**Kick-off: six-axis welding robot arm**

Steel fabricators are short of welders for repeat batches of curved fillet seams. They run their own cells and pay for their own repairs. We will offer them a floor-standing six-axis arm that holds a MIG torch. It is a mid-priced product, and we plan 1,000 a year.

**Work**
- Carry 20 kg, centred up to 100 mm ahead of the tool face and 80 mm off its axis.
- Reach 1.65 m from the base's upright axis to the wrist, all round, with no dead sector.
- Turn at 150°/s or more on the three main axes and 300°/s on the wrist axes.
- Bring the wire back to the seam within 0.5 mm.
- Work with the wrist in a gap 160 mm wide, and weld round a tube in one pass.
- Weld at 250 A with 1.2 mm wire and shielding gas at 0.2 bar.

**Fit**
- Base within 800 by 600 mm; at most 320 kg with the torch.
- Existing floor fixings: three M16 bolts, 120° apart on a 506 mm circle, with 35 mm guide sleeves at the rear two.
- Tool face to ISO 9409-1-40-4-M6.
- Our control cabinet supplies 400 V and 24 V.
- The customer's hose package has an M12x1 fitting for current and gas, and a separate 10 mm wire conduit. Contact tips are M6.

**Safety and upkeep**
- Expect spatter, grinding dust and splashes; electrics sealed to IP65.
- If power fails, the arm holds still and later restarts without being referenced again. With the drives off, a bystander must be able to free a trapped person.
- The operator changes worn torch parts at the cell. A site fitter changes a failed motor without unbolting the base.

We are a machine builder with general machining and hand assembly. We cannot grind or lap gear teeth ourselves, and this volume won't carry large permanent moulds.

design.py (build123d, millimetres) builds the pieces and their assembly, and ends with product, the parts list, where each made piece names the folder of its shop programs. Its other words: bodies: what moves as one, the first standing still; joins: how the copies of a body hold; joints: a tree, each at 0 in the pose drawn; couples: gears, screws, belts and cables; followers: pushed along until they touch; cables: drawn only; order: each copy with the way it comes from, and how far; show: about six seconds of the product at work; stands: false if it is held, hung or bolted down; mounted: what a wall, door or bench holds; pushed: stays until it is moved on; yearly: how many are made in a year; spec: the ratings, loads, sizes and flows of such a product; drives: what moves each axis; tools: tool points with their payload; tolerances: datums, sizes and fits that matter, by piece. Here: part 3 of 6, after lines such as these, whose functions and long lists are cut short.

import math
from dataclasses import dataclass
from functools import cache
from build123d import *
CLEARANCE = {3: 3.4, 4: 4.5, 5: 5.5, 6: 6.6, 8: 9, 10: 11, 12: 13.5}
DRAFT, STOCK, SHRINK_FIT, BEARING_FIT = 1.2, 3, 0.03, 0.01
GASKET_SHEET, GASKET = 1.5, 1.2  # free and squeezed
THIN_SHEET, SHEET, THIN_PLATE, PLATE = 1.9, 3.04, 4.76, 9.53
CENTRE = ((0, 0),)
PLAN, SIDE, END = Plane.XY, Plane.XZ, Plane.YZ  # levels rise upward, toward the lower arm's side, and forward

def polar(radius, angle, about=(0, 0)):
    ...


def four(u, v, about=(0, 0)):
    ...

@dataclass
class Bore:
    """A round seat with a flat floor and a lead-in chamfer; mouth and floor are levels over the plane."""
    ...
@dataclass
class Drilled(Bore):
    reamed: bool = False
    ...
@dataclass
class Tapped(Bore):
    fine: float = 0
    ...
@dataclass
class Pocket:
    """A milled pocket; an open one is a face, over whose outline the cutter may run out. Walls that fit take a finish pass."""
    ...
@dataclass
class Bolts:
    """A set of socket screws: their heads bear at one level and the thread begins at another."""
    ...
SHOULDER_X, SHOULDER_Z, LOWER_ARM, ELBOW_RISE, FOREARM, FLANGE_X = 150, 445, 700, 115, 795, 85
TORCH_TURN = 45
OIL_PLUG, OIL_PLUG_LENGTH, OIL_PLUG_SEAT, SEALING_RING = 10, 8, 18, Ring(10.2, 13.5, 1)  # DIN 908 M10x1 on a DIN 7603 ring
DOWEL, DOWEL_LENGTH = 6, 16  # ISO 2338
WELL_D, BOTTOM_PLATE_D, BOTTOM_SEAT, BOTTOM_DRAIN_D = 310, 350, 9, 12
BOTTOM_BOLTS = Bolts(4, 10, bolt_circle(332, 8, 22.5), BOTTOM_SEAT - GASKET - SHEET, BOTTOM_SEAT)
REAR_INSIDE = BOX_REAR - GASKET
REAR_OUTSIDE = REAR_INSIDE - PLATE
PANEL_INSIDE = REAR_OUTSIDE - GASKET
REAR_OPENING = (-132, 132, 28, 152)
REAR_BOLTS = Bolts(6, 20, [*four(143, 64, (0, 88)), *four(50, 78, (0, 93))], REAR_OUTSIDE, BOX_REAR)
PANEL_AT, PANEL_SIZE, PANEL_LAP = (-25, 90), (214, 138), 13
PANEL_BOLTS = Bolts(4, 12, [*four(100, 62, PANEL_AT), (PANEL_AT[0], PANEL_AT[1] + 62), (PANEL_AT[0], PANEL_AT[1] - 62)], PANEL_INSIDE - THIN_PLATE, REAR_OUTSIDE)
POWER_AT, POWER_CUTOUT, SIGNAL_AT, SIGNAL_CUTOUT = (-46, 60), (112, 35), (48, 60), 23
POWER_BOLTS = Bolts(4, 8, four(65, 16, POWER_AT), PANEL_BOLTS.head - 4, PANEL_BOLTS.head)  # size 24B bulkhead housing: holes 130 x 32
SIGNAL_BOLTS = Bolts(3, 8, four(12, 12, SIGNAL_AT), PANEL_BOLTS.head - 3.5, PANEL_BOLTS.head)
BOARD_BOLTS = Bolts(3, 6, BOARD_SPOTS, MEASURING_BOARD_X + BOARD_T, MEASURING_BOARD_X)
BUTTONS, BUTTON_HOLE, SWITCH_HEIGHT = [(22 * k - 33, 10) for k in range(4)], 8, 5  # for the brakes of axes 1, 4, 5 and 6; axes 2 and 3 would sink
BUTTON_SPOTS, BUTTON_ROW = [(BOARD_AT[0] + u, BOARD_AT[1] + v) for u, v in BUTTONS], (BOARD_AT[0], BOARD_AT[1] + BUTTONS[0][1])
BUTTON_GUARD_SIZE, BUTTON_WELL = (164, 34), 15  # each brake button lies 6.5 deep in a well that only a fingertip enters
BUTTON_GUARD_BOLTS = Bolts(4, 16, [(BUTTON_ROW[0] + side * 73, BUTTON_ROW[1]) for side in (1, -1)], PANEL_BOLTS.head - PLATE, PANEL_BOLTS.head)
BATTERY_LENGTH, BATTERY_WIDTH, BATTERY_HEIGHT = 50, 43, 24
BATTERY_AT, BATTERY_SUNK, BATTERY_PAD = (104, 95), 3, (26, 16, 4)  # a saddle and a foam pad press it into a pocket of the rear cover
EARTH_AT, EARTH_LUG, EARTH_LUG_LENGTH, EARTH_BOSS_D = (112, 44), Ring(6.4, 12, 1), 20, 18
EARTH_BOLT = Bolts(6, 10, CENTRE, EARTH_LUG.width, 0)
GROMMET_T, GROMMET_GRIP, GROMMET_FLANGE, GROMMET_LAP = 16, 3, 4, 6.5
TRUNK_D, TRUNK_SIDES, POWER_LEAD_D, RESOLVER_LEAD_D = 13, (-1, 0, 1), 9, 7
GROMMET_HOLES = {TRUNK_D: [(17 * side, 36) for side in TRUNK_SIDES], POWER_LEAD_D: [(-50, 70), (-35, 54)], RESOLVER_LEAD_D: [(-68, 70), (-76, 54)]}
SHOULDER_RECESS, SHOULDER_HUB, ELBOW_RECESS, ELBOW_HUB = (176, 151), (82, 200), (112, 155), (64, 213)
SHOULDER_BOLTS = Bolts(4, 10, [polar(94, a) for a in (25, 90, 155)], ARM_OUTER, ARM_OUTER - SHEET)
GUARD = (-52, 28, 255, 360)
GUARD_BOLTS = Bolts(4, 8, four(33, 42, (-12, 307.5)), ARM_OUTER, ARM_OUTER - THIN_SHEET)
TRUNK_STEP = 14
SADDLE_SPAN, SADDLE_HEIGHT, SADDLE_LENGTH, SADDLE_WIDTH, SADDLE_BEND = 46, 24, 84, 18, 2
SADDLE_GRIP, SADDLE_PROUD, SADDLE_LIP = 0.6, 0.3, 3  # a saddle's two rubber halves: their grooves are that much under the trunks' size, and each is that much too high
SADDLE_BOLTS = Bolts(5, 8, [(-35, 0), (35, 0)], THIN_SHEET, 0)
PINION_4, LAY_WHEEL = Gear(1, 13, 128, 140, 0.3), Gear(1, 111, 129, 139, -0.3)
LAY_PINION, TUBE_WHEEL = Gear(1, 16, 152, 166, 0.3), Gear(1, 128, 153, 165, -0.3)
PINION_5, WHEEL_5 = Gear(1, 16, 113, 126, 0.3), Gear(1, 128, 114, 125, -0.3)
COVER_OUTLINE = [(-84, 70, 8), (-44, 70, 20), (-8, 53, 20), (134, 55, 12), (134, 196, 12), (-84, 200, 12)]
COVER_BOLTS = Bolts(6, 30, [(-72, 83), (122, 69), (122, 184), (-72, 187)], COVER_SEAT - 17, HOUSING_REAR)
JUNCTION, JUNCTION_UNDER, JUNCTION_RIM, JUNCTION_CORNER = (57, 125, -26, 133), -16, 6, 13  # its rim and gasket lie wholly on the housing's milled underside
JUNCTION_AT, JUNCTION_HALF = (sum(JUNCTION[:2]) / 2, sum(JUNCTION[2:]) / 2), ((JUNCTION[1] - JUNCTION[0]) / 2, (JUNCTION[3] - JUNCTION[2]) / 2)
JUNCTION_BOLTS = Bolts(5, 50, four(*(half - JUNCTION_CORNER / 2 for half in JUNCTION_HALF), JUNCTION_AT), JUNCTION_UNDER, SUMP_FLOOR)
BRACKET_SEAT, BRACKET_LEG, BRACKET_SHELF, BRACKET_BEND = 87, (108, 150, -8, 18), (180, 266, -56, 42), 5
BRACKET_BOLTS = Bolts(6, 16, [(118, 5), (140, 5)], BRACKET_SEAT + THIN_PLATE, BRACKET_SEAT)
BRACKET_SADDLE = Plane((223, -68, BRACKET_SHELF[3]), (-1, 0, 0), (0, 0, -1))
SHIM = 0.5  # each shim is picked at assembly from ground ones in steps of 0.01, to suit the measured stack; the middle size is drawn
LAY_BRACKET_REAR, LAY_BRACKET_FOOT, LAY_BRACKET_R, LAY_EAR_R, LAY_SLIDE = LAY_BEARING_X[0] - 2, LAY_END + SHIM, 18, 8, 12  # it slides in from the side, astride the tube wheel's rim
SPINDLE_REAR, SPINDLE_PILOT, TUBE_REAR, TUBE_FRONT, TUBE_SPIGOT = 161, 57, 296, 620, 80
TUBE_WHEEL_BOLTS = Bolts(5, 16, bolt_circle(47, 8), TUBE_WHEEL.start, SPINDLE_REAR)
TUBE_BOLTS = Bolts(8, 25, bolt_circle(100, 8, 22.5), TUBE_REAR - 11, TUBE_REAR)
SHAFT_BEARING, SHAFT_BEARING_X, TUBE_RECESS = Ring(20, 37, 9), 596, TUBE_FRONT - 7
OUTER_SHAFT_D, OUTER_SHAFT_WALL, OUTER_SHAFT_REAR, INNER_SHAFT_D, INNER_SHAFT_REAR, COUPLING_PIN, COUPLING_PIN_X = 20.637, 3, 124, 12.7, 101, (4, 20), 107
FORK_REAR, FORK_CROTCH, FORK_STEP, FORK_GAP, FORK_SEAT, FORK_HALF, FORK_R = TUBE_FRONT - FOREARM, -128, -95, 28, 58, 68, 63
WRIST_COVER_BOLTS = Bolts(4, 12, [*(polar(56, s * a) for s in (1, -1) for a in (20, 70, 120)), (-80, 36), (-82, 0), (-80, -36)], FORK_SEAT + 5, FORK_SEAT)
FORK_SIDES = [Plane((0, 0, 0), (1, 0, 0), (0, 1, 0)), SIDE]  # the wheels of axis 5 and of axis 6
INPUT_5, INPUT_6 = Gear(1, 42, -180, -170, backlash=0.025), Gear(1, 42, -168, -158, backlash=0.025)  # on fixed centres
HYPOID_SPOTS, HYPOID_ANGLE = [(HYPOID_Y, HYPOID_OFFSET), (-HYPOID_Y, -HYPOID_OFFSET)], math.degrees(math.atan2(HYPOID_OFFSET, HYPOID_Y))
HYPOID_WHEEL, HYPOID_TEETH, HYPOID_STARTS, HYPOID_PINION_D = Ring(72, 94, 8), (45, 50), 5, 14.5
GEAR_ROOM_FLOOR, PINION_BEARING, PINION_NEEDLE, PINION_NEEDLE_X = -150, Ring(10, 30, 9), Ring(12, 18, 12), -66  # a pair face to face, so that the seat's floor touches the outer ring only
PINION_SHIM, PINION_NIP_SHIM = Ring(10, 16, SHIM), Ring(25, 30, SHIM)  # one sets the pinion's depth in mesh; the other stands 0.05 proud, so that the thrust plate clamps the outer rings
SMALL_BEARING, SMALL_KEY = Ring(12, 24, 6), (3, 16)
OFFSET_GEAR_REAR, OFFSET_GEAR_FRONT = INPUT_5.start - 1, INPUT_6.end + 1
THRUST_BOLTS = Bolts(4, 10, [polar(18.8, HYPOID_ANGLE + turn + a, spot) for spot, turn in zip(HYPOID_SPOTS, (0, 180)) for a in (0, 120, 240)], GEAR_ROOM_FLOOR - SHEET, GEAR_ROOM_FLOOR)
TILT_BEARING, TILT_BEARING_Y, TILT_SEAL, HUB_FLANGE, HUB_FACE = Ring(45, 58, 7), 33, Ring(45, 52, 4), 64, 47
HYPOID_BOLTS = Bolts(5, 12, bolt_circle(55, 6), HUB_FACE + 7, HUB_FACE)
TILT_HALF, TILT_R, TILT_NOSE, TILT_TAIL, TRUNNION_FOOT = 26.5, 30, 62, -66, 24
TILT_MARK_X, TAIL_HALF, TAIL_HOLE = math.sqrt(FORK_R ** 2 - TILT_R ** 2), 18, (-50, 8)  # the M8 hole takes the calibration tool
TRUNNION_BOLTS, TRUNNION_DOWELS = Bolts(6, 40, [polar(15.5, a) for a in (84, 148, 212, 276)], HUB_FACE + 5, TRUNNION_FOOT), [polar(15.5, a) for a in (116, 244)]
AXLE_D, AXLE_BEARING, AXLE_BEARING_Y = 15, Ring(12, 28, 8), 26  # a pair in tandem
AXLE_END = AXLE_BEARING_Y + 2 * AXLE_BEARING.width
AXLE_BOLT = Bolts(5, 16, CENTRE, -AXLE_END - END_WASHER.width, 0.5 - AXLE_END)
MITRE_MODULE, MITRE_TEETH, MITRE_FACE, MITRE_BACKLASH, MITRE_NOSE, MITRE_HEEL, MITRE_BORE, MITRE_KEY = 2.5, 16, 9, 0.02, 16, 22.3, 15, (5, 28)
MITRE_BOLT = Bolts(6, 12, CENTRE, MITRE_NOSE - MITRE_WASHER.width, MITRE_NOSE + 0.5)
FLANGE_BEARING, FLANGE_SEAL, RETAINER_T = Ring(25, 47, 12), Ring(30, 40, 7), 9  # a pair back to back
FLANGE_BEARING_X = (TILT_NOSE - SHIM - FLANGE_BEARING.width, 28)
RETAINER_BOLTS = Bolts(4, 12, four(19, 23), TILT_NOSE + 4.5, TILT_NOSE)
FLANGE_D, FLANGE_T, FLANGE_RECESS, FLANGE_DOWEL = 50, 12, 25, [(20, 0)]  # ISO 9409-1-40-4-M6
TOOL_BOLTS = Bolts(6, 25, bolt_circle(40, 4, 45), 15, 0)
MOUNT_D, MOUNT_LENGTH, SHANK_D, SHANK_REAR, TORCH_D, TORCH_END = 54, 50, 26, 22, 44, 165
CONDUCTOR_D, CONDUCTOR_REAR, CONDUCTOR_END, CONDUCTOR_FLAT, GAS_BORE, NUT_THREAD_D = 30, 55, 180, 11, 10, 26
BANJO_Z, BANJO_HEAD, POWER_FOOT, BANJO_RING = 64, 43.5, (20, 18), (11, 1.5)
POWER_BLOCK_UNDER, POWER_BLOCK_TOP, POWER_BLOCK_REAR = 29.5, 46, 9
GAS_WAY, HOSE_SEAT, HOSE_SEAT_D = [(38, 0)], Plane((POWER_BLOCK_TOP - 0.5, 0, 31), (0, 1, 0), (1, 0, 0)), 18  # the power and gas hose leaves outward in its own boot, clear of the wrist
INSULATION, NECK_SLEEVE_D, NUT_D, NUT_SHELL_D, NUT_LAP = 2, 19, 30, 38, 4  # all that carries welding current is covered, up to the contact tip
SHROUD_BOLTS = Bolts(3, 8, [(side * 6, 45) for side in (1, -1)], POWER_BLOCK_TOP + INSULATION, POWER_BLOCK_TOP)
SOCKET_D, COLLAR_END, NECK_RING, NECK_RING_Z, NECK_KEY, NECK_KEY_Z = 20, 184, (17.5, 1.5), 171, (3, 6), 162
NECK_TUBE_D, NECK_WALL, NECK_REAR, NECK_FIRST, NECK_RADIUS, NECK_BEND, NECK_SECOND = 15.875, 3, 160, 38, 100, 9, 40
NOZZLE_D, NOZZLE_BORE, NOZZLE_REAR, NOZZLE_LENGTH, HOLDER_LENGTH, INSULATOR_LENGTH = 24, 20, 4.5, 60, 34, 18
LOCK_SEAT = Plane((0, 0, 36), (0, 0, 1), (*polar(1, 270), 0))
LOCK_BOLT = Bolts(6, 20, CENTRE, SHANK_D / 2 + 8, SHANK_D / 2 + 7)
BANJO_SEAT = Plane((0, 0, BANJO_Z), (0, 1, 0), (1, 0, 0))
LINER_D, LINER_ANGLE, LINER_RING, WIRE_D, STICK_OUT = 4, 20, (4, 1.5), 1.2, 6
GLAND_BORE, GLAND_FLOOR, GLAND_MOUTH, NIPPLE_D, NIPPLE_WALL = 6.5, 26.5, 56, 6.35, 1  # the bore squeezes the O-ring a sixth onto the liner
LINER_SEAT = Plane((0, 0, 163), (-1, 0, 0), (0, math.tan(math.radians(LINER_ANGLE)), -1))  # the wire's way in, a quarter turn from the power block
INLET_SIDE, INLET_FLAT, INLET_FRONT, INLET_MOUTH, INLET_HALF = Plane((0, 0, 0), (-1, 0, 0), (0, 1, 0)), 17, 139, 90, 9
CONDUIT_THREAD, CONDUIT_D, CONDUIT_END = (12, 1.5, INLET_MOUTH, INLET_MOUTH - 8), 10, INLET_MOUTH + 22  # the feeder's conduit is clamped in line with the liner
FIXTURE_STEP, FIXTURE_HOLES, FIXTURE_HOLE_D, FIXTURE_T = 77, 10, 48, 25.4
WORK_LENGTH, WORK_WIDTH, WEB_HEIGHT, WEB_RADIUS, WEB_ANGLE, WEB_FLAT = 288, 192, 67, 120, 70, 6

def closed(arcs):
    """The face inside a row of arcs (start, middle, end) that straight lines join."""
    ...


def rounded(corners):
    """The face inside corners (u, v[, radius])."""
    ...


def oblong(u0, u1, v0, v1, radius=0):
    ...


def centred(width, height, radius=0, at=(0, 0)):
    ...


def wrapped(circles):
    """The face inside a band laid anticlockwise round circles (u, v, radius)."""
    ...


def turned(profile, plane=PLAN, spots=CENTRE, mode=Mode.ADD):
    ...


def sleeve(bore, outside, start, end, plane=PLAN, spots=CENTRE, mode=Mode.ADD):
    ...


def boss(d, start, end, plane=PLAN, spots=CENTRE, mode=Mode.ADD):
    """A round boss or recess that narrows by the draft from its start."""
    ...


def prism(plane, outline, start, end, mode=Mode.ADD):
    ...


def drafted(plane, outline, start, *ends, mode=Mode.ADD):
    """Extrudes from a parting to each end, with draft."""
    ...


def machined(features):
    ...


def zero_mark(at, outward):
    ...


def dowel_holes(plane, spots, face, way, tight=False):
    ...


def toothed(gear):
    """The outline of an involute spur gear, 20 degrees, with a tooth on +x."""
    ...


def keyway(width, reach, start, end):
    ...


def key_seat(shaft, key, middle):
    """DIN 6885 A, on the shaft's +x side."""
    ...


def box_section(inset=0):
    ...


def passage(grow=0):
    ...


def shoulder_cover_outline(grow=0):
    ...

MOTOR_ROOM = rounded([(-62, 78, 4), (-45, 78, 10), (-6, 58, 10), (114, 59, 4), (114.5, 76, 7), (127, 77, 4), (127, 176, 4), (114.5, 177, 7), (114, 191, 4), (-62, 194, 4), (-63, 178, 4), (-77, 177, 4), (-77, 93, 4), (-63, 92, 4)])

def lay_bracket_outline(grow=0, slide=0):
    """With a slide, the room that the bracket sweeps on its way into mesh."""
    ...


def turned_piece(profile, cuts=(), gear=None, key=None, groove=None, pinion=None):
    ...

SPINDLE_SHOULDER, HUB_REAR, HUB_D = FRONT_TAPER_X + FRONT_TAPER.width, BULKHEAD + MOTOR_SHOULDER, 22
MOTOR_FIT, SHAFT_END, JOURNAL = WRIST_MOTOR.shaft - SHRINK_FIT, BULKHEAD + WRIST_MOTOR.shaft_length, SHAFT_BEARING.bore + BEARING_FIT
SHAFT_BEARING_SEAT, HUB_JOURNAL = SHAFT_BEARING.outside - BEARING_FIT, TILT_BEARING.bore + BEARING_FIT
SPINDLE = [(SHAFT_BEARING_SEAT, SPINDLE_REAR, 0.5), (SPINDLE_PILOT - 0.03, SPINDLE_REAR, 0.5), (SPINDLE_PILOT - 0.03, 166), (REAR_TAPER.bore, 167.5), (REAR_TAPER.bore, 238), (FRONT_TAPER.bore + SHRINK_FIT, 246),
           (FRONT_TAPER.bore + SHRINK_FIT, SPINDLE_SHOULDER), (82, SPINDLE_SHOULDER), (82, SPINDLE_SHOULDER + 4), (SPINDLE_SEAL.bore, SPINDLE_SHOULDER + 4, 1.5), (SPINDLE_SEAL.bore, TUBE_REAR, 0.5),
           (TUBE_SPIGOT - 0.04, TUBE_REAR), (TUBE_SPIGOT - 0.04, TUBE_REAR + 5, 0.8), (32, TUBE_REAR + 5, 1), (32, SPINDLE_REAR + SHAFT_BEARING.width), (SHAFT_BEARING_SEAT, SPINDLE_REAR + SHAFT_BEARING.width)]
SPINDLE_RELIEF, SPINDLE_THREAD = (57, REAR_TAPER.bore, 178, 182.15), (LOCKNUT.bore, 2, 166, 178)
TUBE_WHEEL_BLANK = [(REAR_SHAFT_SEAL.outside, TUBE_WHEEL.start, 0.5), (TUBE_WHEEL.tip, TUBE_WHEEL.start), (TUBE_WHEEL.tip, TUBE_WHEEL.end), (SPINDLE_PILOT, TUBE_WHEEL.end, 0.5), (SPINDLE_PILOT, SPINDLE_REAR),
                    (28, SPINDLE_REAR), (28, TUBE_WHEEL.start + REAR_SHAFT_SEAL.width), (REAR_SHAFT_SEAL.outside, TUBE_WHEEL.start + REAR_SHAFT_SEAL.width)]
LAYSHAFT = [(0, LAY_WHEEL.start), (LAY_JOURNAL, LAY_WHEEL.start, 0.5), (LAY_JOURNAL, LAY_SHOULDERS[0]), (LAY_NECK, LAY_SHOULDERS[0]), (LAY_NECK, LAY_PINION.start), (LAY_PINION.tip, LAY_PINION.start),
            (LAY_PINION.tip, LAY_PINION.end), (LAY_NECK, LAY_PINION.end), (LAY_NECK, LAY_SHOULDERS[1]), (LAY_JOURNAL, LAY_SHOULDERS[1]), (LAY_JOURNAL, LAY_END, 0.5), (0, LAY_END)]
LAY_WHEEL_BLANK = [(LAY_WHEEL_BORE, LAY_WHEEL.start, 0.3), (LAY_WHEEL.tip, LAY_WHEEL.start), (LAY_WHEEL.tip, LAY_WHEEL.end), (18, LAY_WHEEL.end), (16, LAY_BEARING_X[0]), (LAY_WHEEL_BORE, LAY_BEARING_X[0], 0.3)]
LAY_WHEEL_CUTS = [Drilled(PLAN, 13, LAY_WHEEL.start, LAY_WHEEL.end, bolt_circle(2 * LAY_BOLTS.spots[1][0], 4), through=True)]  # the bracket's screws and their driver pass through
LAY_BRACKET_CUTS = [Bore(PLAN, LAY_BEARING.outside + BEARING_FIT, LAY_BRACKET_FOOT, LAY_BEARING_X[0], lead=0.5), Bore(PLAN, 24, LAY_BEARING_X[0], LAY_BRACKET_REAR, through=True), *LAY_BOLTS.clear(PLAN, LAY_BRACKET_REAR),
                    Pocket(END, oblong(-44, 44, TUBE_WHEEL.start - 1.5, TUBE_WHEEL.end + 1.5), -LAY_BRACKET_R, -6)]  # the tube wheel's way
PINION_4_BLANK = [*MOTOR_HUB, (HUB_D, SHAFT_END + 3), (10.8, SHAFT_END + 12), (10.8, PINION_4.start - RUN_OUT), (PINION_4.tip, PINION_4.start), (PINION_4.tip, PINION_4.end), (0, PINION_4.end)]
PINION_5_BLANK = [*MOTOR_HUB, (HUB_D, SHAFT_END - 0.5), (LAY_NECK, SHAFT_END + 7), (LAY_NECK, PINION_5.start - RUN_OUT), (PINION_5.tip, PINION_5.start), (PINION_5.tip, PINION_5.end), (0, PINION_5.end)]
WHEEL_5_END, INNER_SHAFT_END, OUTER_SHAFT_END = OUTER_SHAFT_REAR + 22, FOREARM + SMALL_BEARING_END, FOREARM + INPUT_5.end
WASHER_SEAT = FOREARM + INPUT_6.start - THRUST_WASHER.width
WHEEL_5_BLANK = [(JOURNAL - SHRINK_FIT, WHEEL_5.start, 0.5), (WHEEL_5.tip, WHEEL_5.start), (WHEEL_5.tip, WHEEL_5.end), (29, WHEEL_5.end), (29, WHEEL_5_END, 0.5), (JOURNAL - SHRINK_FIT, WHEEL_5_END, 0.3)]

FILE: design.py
COUPLING = [(MOTOR_FIT, HUB_REAR, 0.5), (HUB_D, HUB_REAR, 0.5), (HUB_D, WHEEL_5.start - 1, 0.5), (SMALL_BEARING.bore + 0.04, WHEEL_5.start - 1, 0.5), (SMALL_BEARING.bore + 0.04, SHAFT_END + 0.5), (MOTOR_FIT, SHAFT_END + 0.5)]
OUTER_SHAFT = [(OUTER_SHAFT_D - 2 * OUTER_SHAFT_WALL, OUTER_SHAFT_REAR), (JOURNAL - 0.3, OUTER_SHAFT_REAR), (JOURNAL, OUTER_SHAFT_REAR + 1), (JOURNAL, SPINDLE_REAR + SHAFT_BEARING.width), (OUTER_SHAFT_D, SPINDLE_REAR + SHAFT_BEARING.width),
               (OUTER_SHAFT_D, SHAFT_BEARING_X), (JOURNAL, SHAFT_BEARING_X), (JOURNAL, OUTER_SHAFT_END - 1), (JOURNAL - 0.3, OUTER_SHAFT_END), (OUTER_SHAFT_D - 2 * OUTER_SHAFT_WALL, OUTER_SHAFT_END)]
INNER_SHAFT = [(0, INNER_SHAFT_REAR), (SMALL_BEARING.bore - 0.3, INNER_SHAFT_REAR), (SMALL_BEARING.bore, INNER_SHAFT_REAR + 1), (SMALL_BEARING.bore, OUTER_SHAFT_REAR + 4), (INNER_SHAFT_D, OUTER_SHAFT_REAR + 4),
               (INNER_SHAFT_D, WASHER_SEAT), (SMALL_BEARING.bore, WASHER_SEAT), (SMALL_BEARING.bore, INNER_SHAFT_END - 1), (SMALL_BEARING.bore - 0.3, INNER_SHAFT_END), (0, INNER_SHAFT_END)]
CENTRE_GEAR_5 = [(JOURNAL - SHRINK_FIT, INPUT_5.start, 0.5), (INPUT_5.tip, INPUT_5.start), (INPUT_5.tip, INPUT_5.end), (JOURNAL - SHRINK_FIT, INPUT_5.end, 0.5)]
CENTRE_GEAR_6 = [(SMALL_BEARING.bore - SHRINK_FIT, INPUT_6.start, 0.3), (INPUT_6.tip, INPUT_6.start), (INPUT_6.tip, INPUT_6.end), (16, INPUT_6.end), (16, GEAR_ROOM_FLOOR, 0.3), (SMALL_BEARING.bore - SHRINK_FIT, GEAR_ROOM_FLOOR, 0.3)]

OFFSET_GEAR = [(PINION_BEARING.bore, OFFSET_GEAR_REAR, 0.3), (15.6, OFFSET_GEAR_REAR), (15.6, INPUT_5.start), (INPUT_5.tip, INPUT_5.start), (INPUT_5.tip, INPUT_5.end), (18, INPUT_5.end),
               (18, OFFSET_GEAR_FRONT, 1.2), (PINION_BEARING.bore, OFFSET_GEAR_FRONT, 0.3)]
OFFSET_KEYWAY = (SMALL_KEY[0], PINION_BEARING.bore / 2 + 1.4, OFFSET_GEAR_REAR, OFFSET_GEAR_FRONT)
PINION_SPACER = [(10.1, OFFSET_GEAR_FRONT), (14, OFFSET_GEAR_FRONT, 0.3), (14, GEAR_ROOM_FLOOR, 0.3), (10.1, GEAR_ROOM_FLOOR)]
INNER_SHAFT_CUTS = [Drilled(END, COUPLING_PIN[0] - 0.02, SMALL_BEARING.bore / 2, -SMALL_BEARING.bore / 2, [(0, COUPLING_PIN_X)], through=True, reamed=True)]
COUPLING_CUTS = [Pocket(PLAN, centred(HUB_D + 6, COUPLING_PIN[0] + 0.02), WHEEL_5.start - 1, COUPLING_PIN_X - 5)]  # an open slot: the shaft's length is free by 3 either way
SPINDLE_CUTS = [TUBE_WHEEL_BOLTS.tapped(), *TUBE_BOLTS.clear(PLAN, SPINDLE_SHOULDER + 4)]


def make_spindle():
    return turned_piece(SPINDLE, SPINDLE_CUTS, groove=SPINDLE_RELIEF)


def make_tube_wheel():
    return turned_piece(TUBE_WHEEL_BLANK, TUBE_WHEEL_BOLTS.clear(), TUBE_WHEEL)


def make_layshaft():
    with BuildPart() as shaft:
        turned(LAYSHAFT)
        prism(PLAN, pierced(disc(LAY_PINION.tip + 2), toothed(LAY_PINION)), LAY_PINION.start, LAY_PINION.end, Mode.SUBTRACT)
    return shaft.part


def make_layshaft_bracket():
    """Both outer rings slide into one bore, so that the shim can preload them; the lip holds the rear one, the nose's floor the front one."""
    return flat_piece(lay_bracket_outline(), LAY_BRACKET_REAR, LAY_BRACKET_FOOT, LAY_BRACKET_CUTS)


def make_layshaft_wheel():
    return turned_piece(LAY_WHEEL_BLANK, LAY_WHEEL_CUTS, LAY_WHEEL)


def make_pinion_4():
    return turned_piece(PINION_4_BLANK, pinion=PINION_4)


def make_pinion_5():
    return turned_piece(PINION_5_BLANK, pinion=PINION_5)


def make_wheel_5():
    return turned_piece(WHEEL_5_BLANK, gear=WHEEL_5)


def make_coupling():
    return turned_piece(COUPLING, COUPLING_CUTS)


def make_outer_shaft():
    return turned_piece(OUTER_SHAFT)


def make_inner_shaft():
    return turned_piece(INNER_SHAFT, INNER_SHAFT_CUTS)


def make_centre_gear_5():
    return turned_piece(CENTRE_GEAR_5, gear=INPUT_5)


def make_centre_gear_6():
    return turned_piece(CENTRE_GEAR_6, gear=INPUT_6)


@cache
def make_offset_gear():
    return turned_piece(OFFSET_GEAR, gear=INPUT_5, key=OFFSET_KEYWAY)


@cache
def make_pinion_spacer():
    return turned_piece(PINION_SPACER)


# ================================================================ wrist
HUB_SEAT = HUB_FACE - SHIM
HUB_THREADS = Tapped(PLAN, HYPOID_BOLTS.size, HUB_SEAT, HUB_FACE - 6, HYPOID_BOLTS.spots, through=True)


def hub_profile():
    """Shoulder, flange and pilot that the trunnion and the mitre hub share."""
    d, shoulder = TILT_BEARING.bore, TILT_BEARING_Y + TILT_BEARING.width
    return [(HUB_JOURNAL, shoulder), (d + 4, shoulder), (d + 4, shoulder + 1), (HUB_FLANGE, shoulder + 1, 0.3), (HUB_FLANGE, HUB_SEAT, 0.3), (d - 0.02, HUB_SEAT), (d - 0.02, HUB_FACE + 5, 0.5)]


MITRE_R = MITRE_MODULE * MITRE_TEETH / 2
MITRE_TIP = (2 * MITRE_R + MITRE_MODULE * math.sqrt(2), MITRE_R - MITRE_MODULE / math.sqrt(2))
MITRE_TOE = tuple(v * (1 - MITRE_FACE / MITRE_R / math.sqrt(2)) for v in MITRE_TIP)
MITRE_CONE = [(21.5, MITRE_NOSE), (MITRE_TOE[0] - 1, MITRE_TOE[1]), MITRE_TOE, MITRE_TIP, (MITRE_TIP[0], MITRE_HEEL + 0.1)]
AXLE_JOURNAL, AXLE_SEAT = AXLE_BEARING.bore + BEARING_FIT, AXLE_BEARING.outside - BEARING_FIT
TRUNNION = [(0, 0.5 - AXLE_END), (AXLE_JOURNAL, 0.5 - AXLE_END, 0.5), (AXLE_JOURNAL, SHIM - AXLE_BEARING_Y), (AXLE_D, SHIM - AXLE_BEARING_Y), (AXLE_D, TRUNNION_FOOT), (HUB_JOURNAL, TRUNNION_FOOT, 0.5), *hub_profile(), (0, HUB_FACE + 5)]
TRUNNION_CUTS = [AXLE_BOLT.tapped(), HUB_THREADS, *TRUNNION_BOLTS.clear(), Drilled(PLAN, DOWEL - 0.02, HUB_FACE + 5, TRUNNION_FOOT, TRUNNION_DOWELS, 0.3, True, True)]
MITRE_HUB = [(19, MITRE_NOSE), *MITRE_CONE, (HUB_JOURNAL, MITRE_HEEL + 0.8), *hub_profile(), (AXLE_SEAT, HUB_FACE + 5, 0.5), (AXLE_SEAT, AXLE_BEARING_Y), (19, AXLE_BEARING_Y)]
MITRE_HUB_CUTS = [HUB_THREADS]
FLANGE_SHOULDER, FLANGE_STUB, FLANGE_JOURNAL = FLANGE_BEARING_X[0] - 0.5, MITRE_BORE + BEARING_FIT, FLANGE_BEARING.bore + BEARING_FIT
MITRE_GEAR = [(MITRE_BORE, MITRE_NOSE), *MITRE_CONE, (31, FLANGE_BEARING_X[1] - 1), (31, FLANGE_BEARING_X[1]), (FLANGE_BEARING.bore, FLANGE_BEARING_X[1]), (FLANGE_BEARING.bore, FLANGE_SHOULDER - SHIM, 0.5),
              (MITRE_BORE, FLANGE_SHOULDER - SHIM, 0.5)]
MITRE_KEYWAY, MITRE_KEY_X = (MITRE_KEY[0], MITRE_BORE / 2 + 2.3, MITRE_NOSE, FLANGE_SHOULDER - SHIM), 32.5
BEARING_SPACER = [(40, FLANGE_BEARING_X[1] + FLANGE_BEARING.width), (FLANGE_BEARING.outside - 0.1, FLANGE_BEARING_X[1] + FLANGE_BEARING.width, 0.3), (FLANGE_BEARING.outside - 0.1, FLANGE_BEARING_X[0], 0.3), (40, FLANGE_BEARING_X[0])]
TOOL_FLANGE = [(0, MITRE_BOLT.face), (FLANGE_STUB, MITRE_BOLT.face, 0.5), (FLANGE_STUB, FLANGE_SHOULDER), (FLANGE_JOURNAL, FLANGE_SHOULDER, 0.5), (FLANGE_JOURNAL, TILT_NOSE - SHIM),
               (FLANGE_SEAL.bore, TILT_NOSE - SHIM, 0.5), (FLANGE_SEAL.bore, FLANGE_X - FLANGE_T), (FLANGE_D, FLANGE_X - FLANGE_T, 0.5), (FLANGE_D, FLANGE_X, 0.5), (FLANGE_RECESS, FLANGE_X, 0.5), (FLANGE_RECESS, FLANGE_X - 6), (0, FLANGE_X - 6)]
TOOL_FLANGE_CUTS = [TOOL_BOLTS.tapped(PLAN.offset(FLANGE_X), -FLANGE_T), dowel_holes(PLAN, FLANGE_DOWEL, FLANGE_X, -1), MITRE_BOLT.tapped(), key_seat(FLANGE_STUB, MITRE_KEY, MITRE_KEY_X)]
TOOL_FLANGE_JIG = [zero_mark((-FLANGE_D / 2, 0, FLANGE_X - FLANGE_T + 3.5), (-1, 0, 0))]
TILT_OUTLINE = rounded([(TILT_NOSE, -TILT_R), (TILT_NOSE, TILT_R), (-14, TILT_R, 30), (-38, TAIL_HALF, 20), (TILT_TAIL, TAIL_HALF, 8), (TILT_TAIL, -TAIL_HALF, 8), (-38, -TAIL_HALF, 20), (-14, -TILT_R, 30)])
TILT_HOUSING_CUTS = [
    Bore(FORK_SIDES[0], TILT_BEARING.bore + 0.04, TILT_HALF, TRUNNION_FOOT, lead=0.3), TRUNNION_BOLTS.tapped(FORK_SIDES[0]),
    Drilled(FORK_SIDES[0], AXLE_D + 0.1, TRUNNION_FOOT, -10, lead=0.6, through=True, reamed=True), dowel_holes(FORK_SIDES[0], TRUNNION_DOWELS, TRUNNION_FOOT, -1, True),
    Bore(SIDE, TILT_SEAL.outside, TILT_HALF, TILT_HALF - TILT_SEAL.width, lead=0.5), Bore(SIDE, TILT_SEAL.bore + 1.5, TILT_HALF - TILT_SEAL.width, 9),
    Bore(END, FLANGE_BEARING.outside, TILT_NOSE, FLANGE_BEARING_X[1] - SHIM, lead=0.5), Bore(END, 44, FLANGE_BEARING_X[1] - SHIM, 7), RETAINER_BOLTS.tapped(END)]
TILT_HOUSING_JIG = [zero_mark((TILT_MARK_X, TILT_HALF - 4, TILT_R), (0, 0, 1)), Tapped(PLAN, 8, -TAIL_HALF, 10 - TAIL_HALF, [TAIL_HOLE])]
RETAINER_OUTLINE = centred(2 * TILT_HALF, 2 * TILT_R, 6)
RETAINER_CUTS = [Bore(PLAN, FLANGE_SEAL.outside, TILT_NOSE + RETAINER_T, TILT_NOSE + RETAINER_T - FLANGE_SEAL.width, lead=0.5), Bore(PLAN, 37, TILT_NOSE + 2, TILT_NOSE, through=True),
                 *RETAINER_BOLTS.clear(PLAN, TILT_NOSE + RETAINER_T)]
RETAINER_JIG = [zero_mark((0, TILT_R, TILT_NOSE + RETAINER_T - 3.5), (0, 1, 0))]
WRIST_COVER_OUTLINE, WRIST_COVER_BEVEL = wrapped([(0, 0, FORK_R), (-80, 39, 14), (-80, -39, 14)]), 2.5
WRIST_COVER_CUTS = [*WRIST_COVER_BOLTS.clear(PLAN, FORK_HALF), Bore(PLAN, HYPOID_WHEEL.outside + 2, FORK_SEAT, FORK_SEAT + 5)]


def mitre_flank(share):
    """A point of a gap's flank on the back cone, from the base circle (0) to above the tips (1): an involute. Every flank runs to the cone's apex at the origin."""
    virtual, angle = MITRE_R * math.sqrt(2), math.radians(20)
    base = virtual * math.cos(angle)
    roll = max(0, share) * math.acos(base / (virtual + 1.2 * MITRE_MODULE))
    radius = base / math.cos(roll) if share >= 0 else virtual - 1.25 * MITRE_MODULE  # a share under 0 is the root
    half = (math.pi * MITRE_MODULE / 2 + MITRE_BACKLASH) / 2 / virtual - math.tan(angle) + angle + math.tan(roll) - roll
    across, aside = polar(radius / math.sqrt(2), math.degrees(half * math.sqrt(2)))
    on_cone = Vector(across, aside, 2 * MITRE_R - radius / math.sqrt(2))
    return on_cone * (2 * MITRE_R / (on_cone.X + on_cone.Z))


def cut_mitre_teeth():
    """The hardened pair is lapped together before it is shimmed."""
    def section(size):
        root, flank = mitre_flank(-1) * size, [mitre_flank(k / 5) * size for k in range(6)]
        half = [Edge.make_line(root, flank[0]), Edge.make_spline(flank)]
        return Wire([*half, *(edge.mirror(Plane.XZ) for edge in half), *(Edge.make_line(p, (p.X, -p.Y, p.Z)) for p in (root, flank[-1]))])

    gap = Solid.make_loft([section(0.62), section(1.26)], True).split(PLAN.offset(MITRE_HEEL), Keep.BOTTOM)
    add([Rot(0, 0, 360 * k / MITRE_TEETH) * gap for k in range(MITRE_TEETH)], mode=Mode.SUBTRACT)


def make_trunnion():
    return turned_piece(TRUNNION, TRUNNION_CUTS)


def make_mitre_hub():
    with BuildPart() as hub:
        turned(MITRE_HUB)
        machined(MITRE_HUB_CUTS)
        cut_mitre_teeth()
    return hub.part


def make_mitre_gear():
    with BuildPart() as gear:
        turned(MITRE_GEAR)
        keyway(*MITRE_KEYWAY)
        cut_mitre_teeth()
    return gear.part


def make_tool_flange():
    return turned_piece(TOOL_FLANGE, [*TOOL_FLANGE_CUTS, *TOOL_FLANGE_JIG])


def make_bearing_spacer():
    return turned_piece(BEARING_SPACER)


def flat_piece(outline, start, end, cuts=(), plane=PLAN):
    with BuildPart() as piece:
        prism(plane, outline, start, end)
        machined(cuts)
    return piece.part


def make_tilt_housing():
    return flat_piece(TILT_OUTLINE, -TILT_HALF, TILT_HALF, [*TILT_HOUSING_CUTS, *TILT_HOUSING_JIG], SIDE)


def make_bearing_retainer():
    return flat_piece(RETAINER_OUTLINE, TILT_NOSE, TILT_NOSE + RETAINER_T, [*RETAINER_CUTS, *RETAINER_JIG])


@cache
def make_wrist_cover():
    with BuildPart() as cover:
        prism(PLAN, WRIST_COVER_OUTLINE, FORK_SEAT, FORK_HALF)
        chamfer(cover.faces().sort_by(Axis.Z)[-1].edges(), WRIST_COVER_BEVEL)
        machined(WRIST_COVER_CUTS)
    return cover.part


# ================================================================ sheet pieces, gaskets and moulded rubber
def pierced(outline, *openings):
    """An outline less its openings: other outlines, screws' clearance holes, or (diameter, spots)."""
    wires = []
    for opening in openings:
        if isinstance(opening, Bolts):
            opening = (CLEARANCE[opening.size], opening.spots)
        wires += [opening.outer_wire()] if isinstance(opening, Face) else [Pos(*spot) * Wire.make_circle(opening[0] / 2) for spot in opening[1]]
    return Face(outline.outer_wire(), wires)


def disc(d):
    return Face(Wire.make_circle(d / 2))


def junction_room():
    """The terminal box's inside, with a screw's pillar in each corner."""
    (u, v), (a, b) = ([half - inset for half in JUNCTION_HALF] for inset in (JUNCTION_RIM, JUNCTION_CORNER))
    corner = [(u, b, 2), (a, b, 4), (a, v, 2)]
    return rounded([(JUNCTION_AT[0] + s * x, JUNCTION_AT[1] + t * y, r) for s, t in four(1, 1) for x, y, r in corner[::s * t]])


BOTTOM_PLATE = pierced(disc(BOTTOM_PLATE_D), BOTTOM_BOLTS, (BOTTOM_DRAIN_D, CENTRE))  # the hole lets out what splashes down the cable tube
BOTTOM_GASKET = pierced(disc(BOTTOM_PLATE_D), BOTTOM_BOLTS, disc(WELL_D + 2))
PANEL_OUTLINE, PANEL_OPENING = centred(*PANEL_SIZE, 6, PANEL_AT), centred(*(size - 2 * PANEL_LAP for size in PANEL_SIZE), 5, PANEL_AT)
REAR_COVER = pierced(box_section(), PANEL_OPENING)
REAR_COVER_CUTS = [*REAR_BOLTS.clear(), PANEL_BOLTS.tapped(PLAN, REAR_INSIDE), Tapped(PLAN, EARTH_BOLT.size, REAR_OUTSIDE, REAR_INSIDE, [EARTH_AT], through=True),
                   Tapped(PLAN, SADDLE_BOLTS.size, REAR_OUTSIDE, REAR_INSIDE, [(BATTERY_AT[0], BATTERY_AT[1] + u) for u, _ in SADDLE_BOLTS.spots], through=True)]
BATTERY_POCKET = Pocket(PLAN, centred(BATTERY_LENGTH + 0.6, BATTERY_WIDTH + 5, 3.5, BATTERY_AT), REAR_INSIDE, REAR_INSIDE - BATTERY_SUNK)
REAR_GASKET = pierced(box_section(), REAR_BOLTS, oblong(*REAR_OPENING, 12))
PLATE_GASKET = pierced(PANEL_OUTLINE, PANEL_BOLTS, PANEL_OPENING)
CONNECTOR_PLATE = pierced(PANEL_OUTLINE, centred(*POWER_CUTOUT, 2, POWER_AT), (SIGNAL_CUTOUT, [SIGNAL_AT]), (BUTTON_HOLE, BUTTON_SPOTS))
CONNECTOR_PLATE_CUTS = [*PANEL_BOLTS.clear(), *(Tapped(PLAN, bolts.size, PANEL_BOLTS.head, PANEL_INSIDE, bolts.spots, through=True) for bolts in (POWER_BOLTS, SIGNAL_BOLTS, BOARD_BOLTS, BUTTON_GUARD_BOLTS))]
BUTTON_GUARD = pierced(centred(*BUTTON_GUARD_SIZE, 6, BUTTON_ROW), (BUTTON_WELL, BUTTON_SPOTS))
JUNCTION_GASKET = pierced(oblong(*JUNCTION, 6), JUNCTION_BOLTS, junction_room())
COVER_GASKET = pierced(rounded(COVER_OUTLINE), COVER_BOLTS, MOTOR_ROOM)
SHOULDER_COVER = pierced((shoulder_cover_outline() - disc(SHOULDER_HUB[0] + 3)).face(), SHOULDER_BOLTS)
THRUST_PLATE = pierced(wrapped([(*spot, INPUT_5.tip / 2 + 1) for spot in HYPOID_SPOTS]), THRUST_BOLTS, (PINION_NIP_SHIM.bore, HYPOID_SPOTS), disc(SMALL_BEARING.outside - 4))
HYPOID_SHIM = pierced(disc(HUB_FLANGE), HYPOID_BOLTS, disc(TILT_BEARING.bore + 1))  # sets a hypoid wheel's backlash
CABLE_GUARD = pierced(oblong(*GUARD, 8), GUARD_BOLTS)
FIXTURE_SPOTS = [((i - 4.5) * FIXTURE_STEP, (j - 4.5) * FIXTURE_STEP) for i in range(FIXTURE_HOLES) for j in range(FIXTURE_HOLES)]
FIXTURE_PLATE = pierced(centred(FIXTURE_HOLES * FIXTURE_STEP, FIXTURE_HOLES * FIXTURE_STEP, 2), (FIXTURE_HOLE_D, FIXTURE_SPOTS))
WORK_PLATE = centred(WORK_LENGTH, WORK_WIDTH, 1)


def make_bottom_plate():
    return flat_piece(BOTTOM_PLATE, 0, SHEET)


def make_bottom_gasket():
    return flat_piece(BOTTOM_GASKET, 0, GASKET_SHEET)


def make_rear_cover():
    return flat_piece(REAR_COVER, REAR_OUTSIDE, REAR_INSIDE, [*REAR_COVER_CUTS, BATTERY_POCKET])


def make_rear_gasket():
    return flat_piece(REAR_GASKET, 0, GASKET_SHEET)


def make_plate_gasket():
    return flat_piece(PLATE_GASKET, 0, GASKET_SHEET)


def make_connector_plate():
    return flat_piece(CONNECTOR_PLATE, PANEL_BOLTS.head, PANEL_INSIDE, CONNECTOR_PLATE_CUTS)


def make_button_guard():
    return flat_piece(BUTTON_GUARD, BUTTON_GUARD_BOLTS.head, BUTTON_GUARD_BOLTS.face, BUTTON_GUARD_BOLTS.clear())


def make_junction_gasket():
    return flat_piece(JUNCTION_GASKET, 0, GASKET_SHEET)


def make_cover_gasket():
    return flat_piece(COVER_GASKET, 0, GASKET_SHEET)


def make_shoulder_cover():
    return flat_piece(SHOULDER_COVER, 0, SHEET)


def make_cable_guard():
    return flat_piece(CABLE_GUARD, 0, THIN_SHEET)


def make_thrust_plate():
    return flat_piece(THRUST_PLATE, 0, SHEET)


@cache
def make_hypoid_shim():
    return flat_piece(HYPOID_SHIM, 0, SHIM)


def make_fixture_plate():
    return flat_piece(FIXTURE_PLATE, 0, FIXTURE_T)


def make_work_plate():
    return flat_piece(WORK_PLATE, 0, THIN_PLATE)


def make_work_web():
    """Two rolled arcs with a short flat between them, which lies along x."""
    def arc(side, radius):
        return tuple(Vector(polar(radius, WEB_ANGLE * f - 90, (WEB_FLAT / 2, WEB_RADIUS + SHEET / 2))) * side for f in (0, 0.5, 1))

    outline = closed([part for side in (1, -1) for part in (arc(side, WEB_RADIUS + SHEET), arc(side, WEB_RADIUS)[::-1])])
    return flat_piece(outline, -WEB_HEIGHT, 0, plane=SIDE)


@cache
def make_cable_saddle():
    t, r, half, end = THIN_SHEET, SADDLE_BEND, SADDLE_SPAN / 2, SADDLE_LENGTH / 2
    right = [(half, SADDLE_HEIGHT, r), (half, 0, r + t), (end, 0, 0), (end, t, 0), (half + t, t, r), (half + t, SADDLE_HEIGHT + t, r + t)]
    return flat_piece(rounded([*right, *((-x, z, radius) for x, z, radius in right[::-1])]), -SADDLE_WIDTH / 2, SADDLE_WIDTH / 2, SADDLE_BOLTS.clear(), SIDE)


@cache
def make_saddle_liner():
    """Half of the rubber that a saddle squeezes onto the three trunks, 70 Shore A; its lips lie on both sides of the saddle's legs."""
    half, waist, split = SADDLE_SPAN / 2, SADDLE_WIDTH / 2 + 0.2, SADDLE_HEIGHT / 2 + SADDLE_PROUD
    lip = [(half, waist), (half + THIN_SHEET, waist), (half + THIN_SHEET, waist + SADDLE_LIP)]
    with BuildPart() as liner:
        drafted(PLAN, rounded([(s * x, t * y) for s, t in four(1, 1) for x, y in lip[::s * t]]), SADDLE_BEND, 0, split)
        for side in (1, -1):  # room for the saddle's bends
            prism(SIDE, rounded([(side * (half - SADDLE_BEND), 0), (side * half, 0), (side * half, SADDLE_BEND)]), -waist, waist, Mode.SUBTRACT)
        sleeve(0, TRUNK_D - SADDLE_GRIP, -SADDLE_WIDTH, SADDLE_WIDTH, SIDE, [(side * TRUNK_STEP, split) for side in TRUNK_SIDES], Mode.SUBTRACT)
    return liner.part


BRACKET_WEB = [(BRACKET_SHELF[0], BRACKET_SHELF[3] - BRACKET_BEND), (BRACKET_SHELF[0], BRACKET_LEG[3], 4), (BRACKET_LEG[0], BRACKET_LEG[3], 4), (BRACKET_LEG[0], BRACKET_LEG[2], 4),
               (BRACKET_SHELF[0] + 20, BRACKET_LEG[2], 4), (BRACKET_SHELF[0] + 20, BRACKET_SHELF[3] - BRACKET_BEND)]
BRACKET_TOP = [(BRACKET_SHELF[0] + 20, BRACKET_BEND - BRACKET_SEAT), (BRACKET_SHELF[0] + 20, 7 - BRACKET_SEAT), (BRACKET_SHELF[1], 7 - BRACKET_SEAT, 4), (*BRACKET_SHELF[1:3], 4),
               (BRACKET_SHELF[0], BRACKET_SHELF[2], 4), (BRACKET_SHELF[0], BRACKET_BEND - BRACKET_SEAT)]
BRACKET_CUTS = [SADDLE_BOLTS.tapped(BRACKET_SADDLE, -THIN_PLATE)]

def make_harness_bracket():
    centre = (BRACKET_BEND - BRACKET_SEAT, BRACKET_SHELF[3] - BRACKET_BEND)
    bend = closed([tuple(Vector(polar(radius, a, centre)) for a in angles) for radius, angles in ((BRACKET_BEND + THIN_PLATE, (90, 135, 180)), (BRACKET_BEND, (180, 135, 90)))])
    with BuildPart() as bracket:
        prism(SIDE, rounded(BRACKET_WEB), BRACKET_SEAT, BRACKET_SEAT + THIN_PLATE)
        prism(END, bend, BRACKET_SHELF[0], BRACKET_SHELF[0] + 20)
        prism(PLAN, rounded(BRACKET_TOP), BRACKET_SHELF[3], BRACKET_SHELF[3] + THIN_PLATE)
        machined([*BRACKET_BOLTS.clear(SIDE), *BRACKET_CUTS])
    return bracket.part


@cache
def make_damper(buffer):
    with BuildPart() as damper:
        drafted(PLAN, centred(buffer.length, buffer.width, 3), 0, buffer.rubber)
        fillet(damper.faces().sort_by(Axis.Z)[-1].edges(), 1.5)
    return damper.part


@cache
def make_damper_plate(buffer):
    return flat_piece(buffer.plate, 0, THIN_SHEET)


def make_harness_grommet():
    """Shuts the connector box and takes the cables' pull and twist; a knife slit leads to each hole."""
    with BuildPart() as grommet:
        drafted(PLAN, passage(GROMMET_LAP), 0, GROMMET_FLANGE)
        drafted(PLAN, passage(GROMMET_GRIP), GROMMET_FLANGE, GROMMET_FLANGE + GROMMET_T)
        chamfer(grommet.faces().sort_by(Axis.Z)[-1].edges(), GROMMET_GRIP)
        for d, spots in GROMMET_HOLES.items():
            boss(d + 0.3, GROMMET_FLANGE + GROMMET_T, 0, spots=spots, mode=Mode.SUBTRACT)
    return grommet.part


# ================================================================ torch
MOUNT = [(0, -4), (FLANGE_RECESS - 0.03, -4, 0.5), (FLANGE_RECESS - 0.03, 0), (MOUNT_D, 0, 1), (MOUNT_D, MOUNT_LENGTH, 0.5), (SHANK_D, MOUNT_LENGTH, 0.5), (SHANK_D, SHANK_REAR - 1), (0, SHANK_REAR - 1)]
MOUNT_CUTS = [*TOOL_BOLTS.clear(PLAN, MOUNT_LENGTH), dowel_holes(PLAN, FLANGE_DOWEL, 0, 1, True), Bore(LOCK_SEAT, 14, MOUNT_D / 2, LOCK_BOLT.face), LOCK_BOLT.tapped(LOCK_SEAT, SHANK_D / 2 - 1)]
SPIGOT_D = CONDUCTOR_D + 2 * INSULATION
INLET_HEEL, INLET_CROWN = (tuple(END.to_local_coords(LINER_SEAT.from_local_coords((0, side * INLET_HALF, INLET_MOUTH))))[:2] for side in (-1, 1))
INLET_BOSS = rounded([(INLET_FLAT, INLET_HEEL[1]), INLET_HEEL, INLET_CROWN, (TORCH_D / 2 - 2, INLET_FRONT), (INLET_FLAT, INLET_FRONT)])
INLET_BOSS_CUTS = [Tapped(LINER_SEAT, CONDUIT_THREAD[0], INLET_MOUTH, CONDUIT_THREAD[3] - 3, fine=CONDUIT_THREAD[1]), Drilled(LINER_SEAT, GLAND_BORE, INLET_MOUTH, 39, through=True),
                   Pocket(INLET_SIDE, oblong(-4.5, 4.5, 98, 119, 3.5), INLET_FLAT, INLET_FLAT + 6)]  # the pocket takes the feather edge off the slanted hole
TORCH_BODY = [(0, SHANK_REAR), (SHANK_D - 0.05, SHANK_REAR, 1), (SHANK_D - 0.05, MOUNT_LENGTH), (TORCH_D, MOUNT_LENGTH, 0.5), (TORCH_D, 108), (TORCH_D - 4, 112), (TORCH_D - 4, TORCH_END - NUT_LAP, 1),
              (SPIGOT_D, TORCH_END - NUT_LAP), (SPIGOT_D, TORCH_END, 0.5), (CONDUCTOR_D, TORCH_END, 0.5), (CONDUCTOR_D, CONDUCTOR_REAR), (0, CONDUCTOR_REAR)]
TORCH_BODY_CUTS = [Pocket(BANJO_SEAT, centred(*(size + 2.4 for size in POWER_FOOT), 3), TORCH_D / 2, CONDUCTOR_FLAT - 2),  # the window for the power block's foot
                   Pocket(END, oblong(-5.5, 5.5, 84, 122, 3.5), TORCH_D / 2, CONDUCTOR_D / 2 + INSULATION),
                   Pocket(INLET_SIDE, oblong(-TORCH_D / 2, TORCH_D / 2, INLET_HEEL[1] - 0.05, INLET_FRONT + 0.05), TORCH_D / 2, INLET_FLAT), Pocket(INLET_SIDE, oblong(-4.5, 4.5, 103, 135, 3.5), INLET_FLAT, INLET_FLAT - 4),  # the inlet's flat and window
                   Drilled(Plane(Rot(0, 0, -TORCH_TURN) * LOCK_SEAT.location), 6.1, SHANK_D / 2, LOCK_BOLT.head - LOCK_BOLT.length + 0.3, point=0.3)]  # the lock screw pins the shank and bears on this hole's floor
CONDUCTOR = [(0, CONDUCTOR_REAR), (CONDUCTOR_D - 0.05, CONDUCTOR_REAR, 0.5), (CONDUCTOR_D - 0.05, TORCH_END), (NUT_THREAD_D, TORCH_END), (NUT_THREAD_D, CONDUCTOR_END, 1), (SOCKET_D, CONDUCTOR_END, 0.5),
             (SOCKET_D, NECK_REAR - 0.5), (GAS_BORE, NECK_REAR - 0.5), (GAS_BORE, BANJO_Z + 2), (0, BANJO_Z + 0.2)]
CONDUCTOR_RELIEF, CONDUCTOR_THREAD = (NUT_THREAD_D - 2.2, CONDUCTOR_D, TORCH_END, TORCH_END + 3), (NUT_THREAD_D, 1.5, CONDUCTOR_END, TORCH_END + 3)
CONDUCTOR_CUTS = [Pocket(BANJO_SEAT, oblong(-22, 22, -22, POWER_FOOT[1] / 2 + 0.05), CONDUCTOR_D / 2, CONDUCTOR_FLAT),  # the contact face; its shoulder keeps the power block from turning
                  Bore(BANJO_SEAT, 14.5, CONDUCTOR_FLAT, CONDUCTOR_FLAT - 0.8 * BANJO_RING[1]), Tapped(BANJO_SEAT, 10, CONDUCTOR_FLAT, -1, fine=1),
                  Pocket(INLET_SIDE, oblong(-14, 14, 128, 135.5), CONDUCTOR_D / 2, CONDUCTOR_D / 2 - 2),  # takes the feather edge off the liner's slanted hole
                  Drilled(END, NECK_KEY[0] - 0.02, -CONDUCTOR_D / 2, 0.5 - SOCKET_D / 2, [(0, NECK_KEY_Z)], through=True, reamed=True)]
LINER_GLAND = [Drilled(LINER_SEAT, GLAND_BORE, GLAND_MOUTH, GLAND_FLOOR, point=0.3), Drilled(LINER_SEAT, LINER_D + 0.2, GLAND_FLOOR, 8, through=True)]
NIPPLE_ENDS = (GLAND_FLOOR + LINER_RING[1], CONDUIT_THREAD[3])  # a plain tube, held in by the conduit coupling: it shuts the O-ring's gland and leaves the ring room to swell
NIPPLE = [(NIPPLE_D - 2 * NIPPLE_WALL, NIPPLE_ENDS[0]), (NIPPLE_D, NIPPLE_ENDS[0]), (NIPPLE_D, NIPPLE_ENDS[1]), (NIPPLE_D - 2 * NIPPLE_WALL, NIPPLE_ENDS[1])]
COLLAR = [(16, NECK_REAR), (SOCKET_D - 0.03, NECK_REAR, 0.5), (SOCKET_D - 0.03, CONDUCTOR_END), (24, CONDUCTOR_END), (24, COLLAR_END, 0.5), (16, COLLAR_END)]
COLLAR_GROOVE = (SOCKET_D - 1.6 * NECK_RING[1], SOCKET_D, NECK_RING_Z - 1, NECK_RING_Z + 1)
COLLAR_CUTS = [Pocket(PLAN, centred(10, NECK_KEY[0] + 0.03, at=(-9, 0)), NECK_REAR, NECK_KEY_Z + 2.5)]  # the key's slot lies in the plane of the neck's bend
NUT_BORE, NUT_CONE = NECK_SLEEVE_D + 0.4, [(NUT_D, CONDUCTOR_END + 2), (24, COLLAR_END + 3)]
HAND_NUT = [(NUT_THREAD_D, TORCH_END + 1), (NUT_D, TORCH_END + 1, 0.5), *NUT_CONE, (NUT_BORE, NUT_CONE[1][1]), (NUT_BORE, COLLAR_END), (NUT_THREAD_D - 1.5, COLLAR_END),
            (NUT_THREAD_D - 1.5, CONDUCTOR_END + 1), (NUT_THREAD_D, CONDUCTOR_END + 1)]
SHELL_REAR, SHELL_FRONT = TORCH_END - NUT_LAP + 0.5, NUT_CONE[1][1] + INSULATION
NUT_SHELL = [(SPIGOT_D + 0.4, SHELL_REAR), (NUT_SHELL_D, SHELL_REAR, 0.5), (NUT_SHELL_D, CONDUCTOR_END - 1), (26, SHELL_FRONT), (NUT_BORE, SHELL_FRONT), (NUT_BORE, NUT_CONE[1][1]),
             *((d + 0.1, z) for d, z in NUT_CONE[::-1]), (NUT_D + 0.1, TORCH_END + 1, 0.5), (SPIGOT_D + 0.4, TORCH_END + 1)]
HAND_NUT_THREAD = (NUT_THREAD_D, 1.5, TORCH_END + 1, CONDUCTOR_END + 1)
NECK_BORE = NECK_TUBE_D - 2 * NECK_WALL
TIP_HOLDER = [(5, -10), (NECK_BORE - 0.1, -10, 0.5), (NECK_BORE - 0.1, 0), (NECK_TUBE_D, 0), (NECK_TUBE_D, 2), (14, 2), (14, 2 + INSULATOR_LENGTH, 1), (11, 2 + INSULATOR_LENGTH), (11, HOLDER_LENGTH, 1), (5, HOLDER_LENGTH)]
HOLDER_RELIEF, HOLDER_THREAD = (12.4, 14, 2, 4), (14, 1, 2 + INSULATOR_LENGTH, 4)
TIP_HOLDER_CUTS = [Tapped(PLAN, 6, HOLDER_LENGTH, HOLDER_LENGTH - 9), Drilled(END, 2.5, 5.5, -5.5, [(0, INSULATOR_LENGTH + 4.5)], through=True),
                   Drilled(PLAN, 6.8, -10, INSULATOR_LENGTH + 5.8, point=0.3)]  # the gas passes round the liner
INSULATOR = [(14, 2), (NOZZLE_D, 2, 0.5), (NOZZLE_D, NOZZLE_REAR), (NOZZLE_BORE, NOZZLE_REAR), (NOZZLE_BORE, 2 + INSULATOR_LENGTH, 0.7), (14, 2 + INSULATOR_LENGTH)]
INSULATOR_THREAD = (NOZZLE_BORE, 1, 2 + INSULATOR_LENGTH, NOZZLE_REAR + 3)
NOZZLE_THREAD = (NOZZLE_BORE, 1, NOZZLE_REAR, 4 + INSULATOR_LENGTH)
NOZZLE = [(NOZZLE_BORE, NOZZLE_REAR), (NOZZLE_D, NOZZLE_REAR, 0.3), (NOZZLE_D, 40), (17, NOZZLE_LENGTH), (14, NOZZLE_LENGTH), (NOZZLE_BORE - 1, 40), (NOZZLE_BORE - 1, NOZZLE_THREAD[3]), (NOZZLE_BORE, NOZZLE_THREAD[3])]


def make_torch_mount():
    return turned_piece(MOUNT, MOUNT_CUTS)


def make_torch_body():
    return turned_piece(TORCH_BODY, TORCH_BODY_CUTS)


def make_conductor():
    return turned_piece(CONDUCTOR, [*CONDUCTOR_CUTS, *LINER_GLAND], groove=CONDUCTOR_RELIEF)


def make_liner_nipple():
    """Shuts the gland of the O-ring that seals the wire's liner and keeps the gas in."""
    return turned_piece(NIPPLE)


FOOT_REAR, FOOT_FRONT = (BANJO_Z + side * POWER_FOOT[1] / 2 for side in (-1, 1))
POWER_BLOCK = rounded([(POWER_BLOCK_UNDER, POWER_BLOCK_REAR), (POWER_BLOCK_TOP, POWER_BLOCK_REAR, 1), (POWER_BLOCK_TOP, FOOT_REAR - 6), (BANJO_HEAD, FOOT_REAR - 2, 5), (BANJO_HEAD, FOOT_FRONT, 1),
                       (CONDUCTOR_FLAT, FOOT_FRONT), (CONDUCTOR_FLAT, FOOT_REAR), (POWER_BLOCK_UNDER, FOOT_REAR, 5)])
POWER_BLOCK_HALF = POWER_FOOT[0] / 2
POWER_BLOCK_CUTS = [Drilled(BANJO_SEAT, 11, BANJO_HEAD, CONDUCTOR_FLAT, through=True), SHROUD_BOLTS.tapped(END), Bore(HOSE_SEAT, HOSE_SEAT_D, 0.5, 0), Tapped(HOSE_SEAT, 12, 0, -10, fine=1),
                    Tapped(PLAN, OIL_PLUG, POWER_BLOCK_REAR, POWER_BLOCK_REAR + 10, GAS_WAY, fine=1), Drilled(PLAN, 6, POWER_BLOCK_REAR + 12, BANJO_Z - 3, GAS_WAY, through=True)]
SHROUD_ROOM, SHROUD_RIM = (-POWER_BLOCK_HALF - 1, POWER_BLOCK_HALF + 1, POWER_BLOCK_REAR - 5, FOOT_FRONT + 1), 17
SHROUD_SEAT = [(0, -MOUNT_LENGTH), (MOUNT_D + 0.6, -MOUNT_LENGTH), (MOUNT_D + 0.6, MOUNT_LENGTH + 0.3), (TORCH_D + 0.6, MOUNT_LENGTH + 1), (TORCH_D + 0.6, TORCH_END), (0, TORCH_END)]
BLOCK_INSULATOR = oblong(0.5 + SHROUD_ROOM[0], SHROUD_ROOM[1] - 0.5, SHROUD_ROOM[2] + 0.5, MOUNT_LENGTH, 1)


def make_power_block():
    """The banjo bolt clamps its bare foot to the conductor's flat, brass on brass; the hose's seat is bare too."""
    return flat_piece(POWER_BLOCK, -POWER_BLOCK_HALF, POWER_BLOCK_HALF, POWER_BLOCK_CUTS, SIDE)


def shroud_shape(wall):
    """The room under the terminal shroud, or with its wall the shroud's outside; the dome stands over the banjo bolt's head."""
    with BuildPart() as shape:
        drafted(END, oblong(*(edge + side * wall for edge, side in zip(SHROUD_ROOM, (-1, 1, -1, 1))), 1.2 + wall), SHROUD_RIM, POWER_BLOCK_TOP + wall)
        boss(18 + 2 * wall, POWER_BLOCK_TOP, BANJO_HEAD + 6.5 + wall, BANJO_SEAT)
    return shape.part
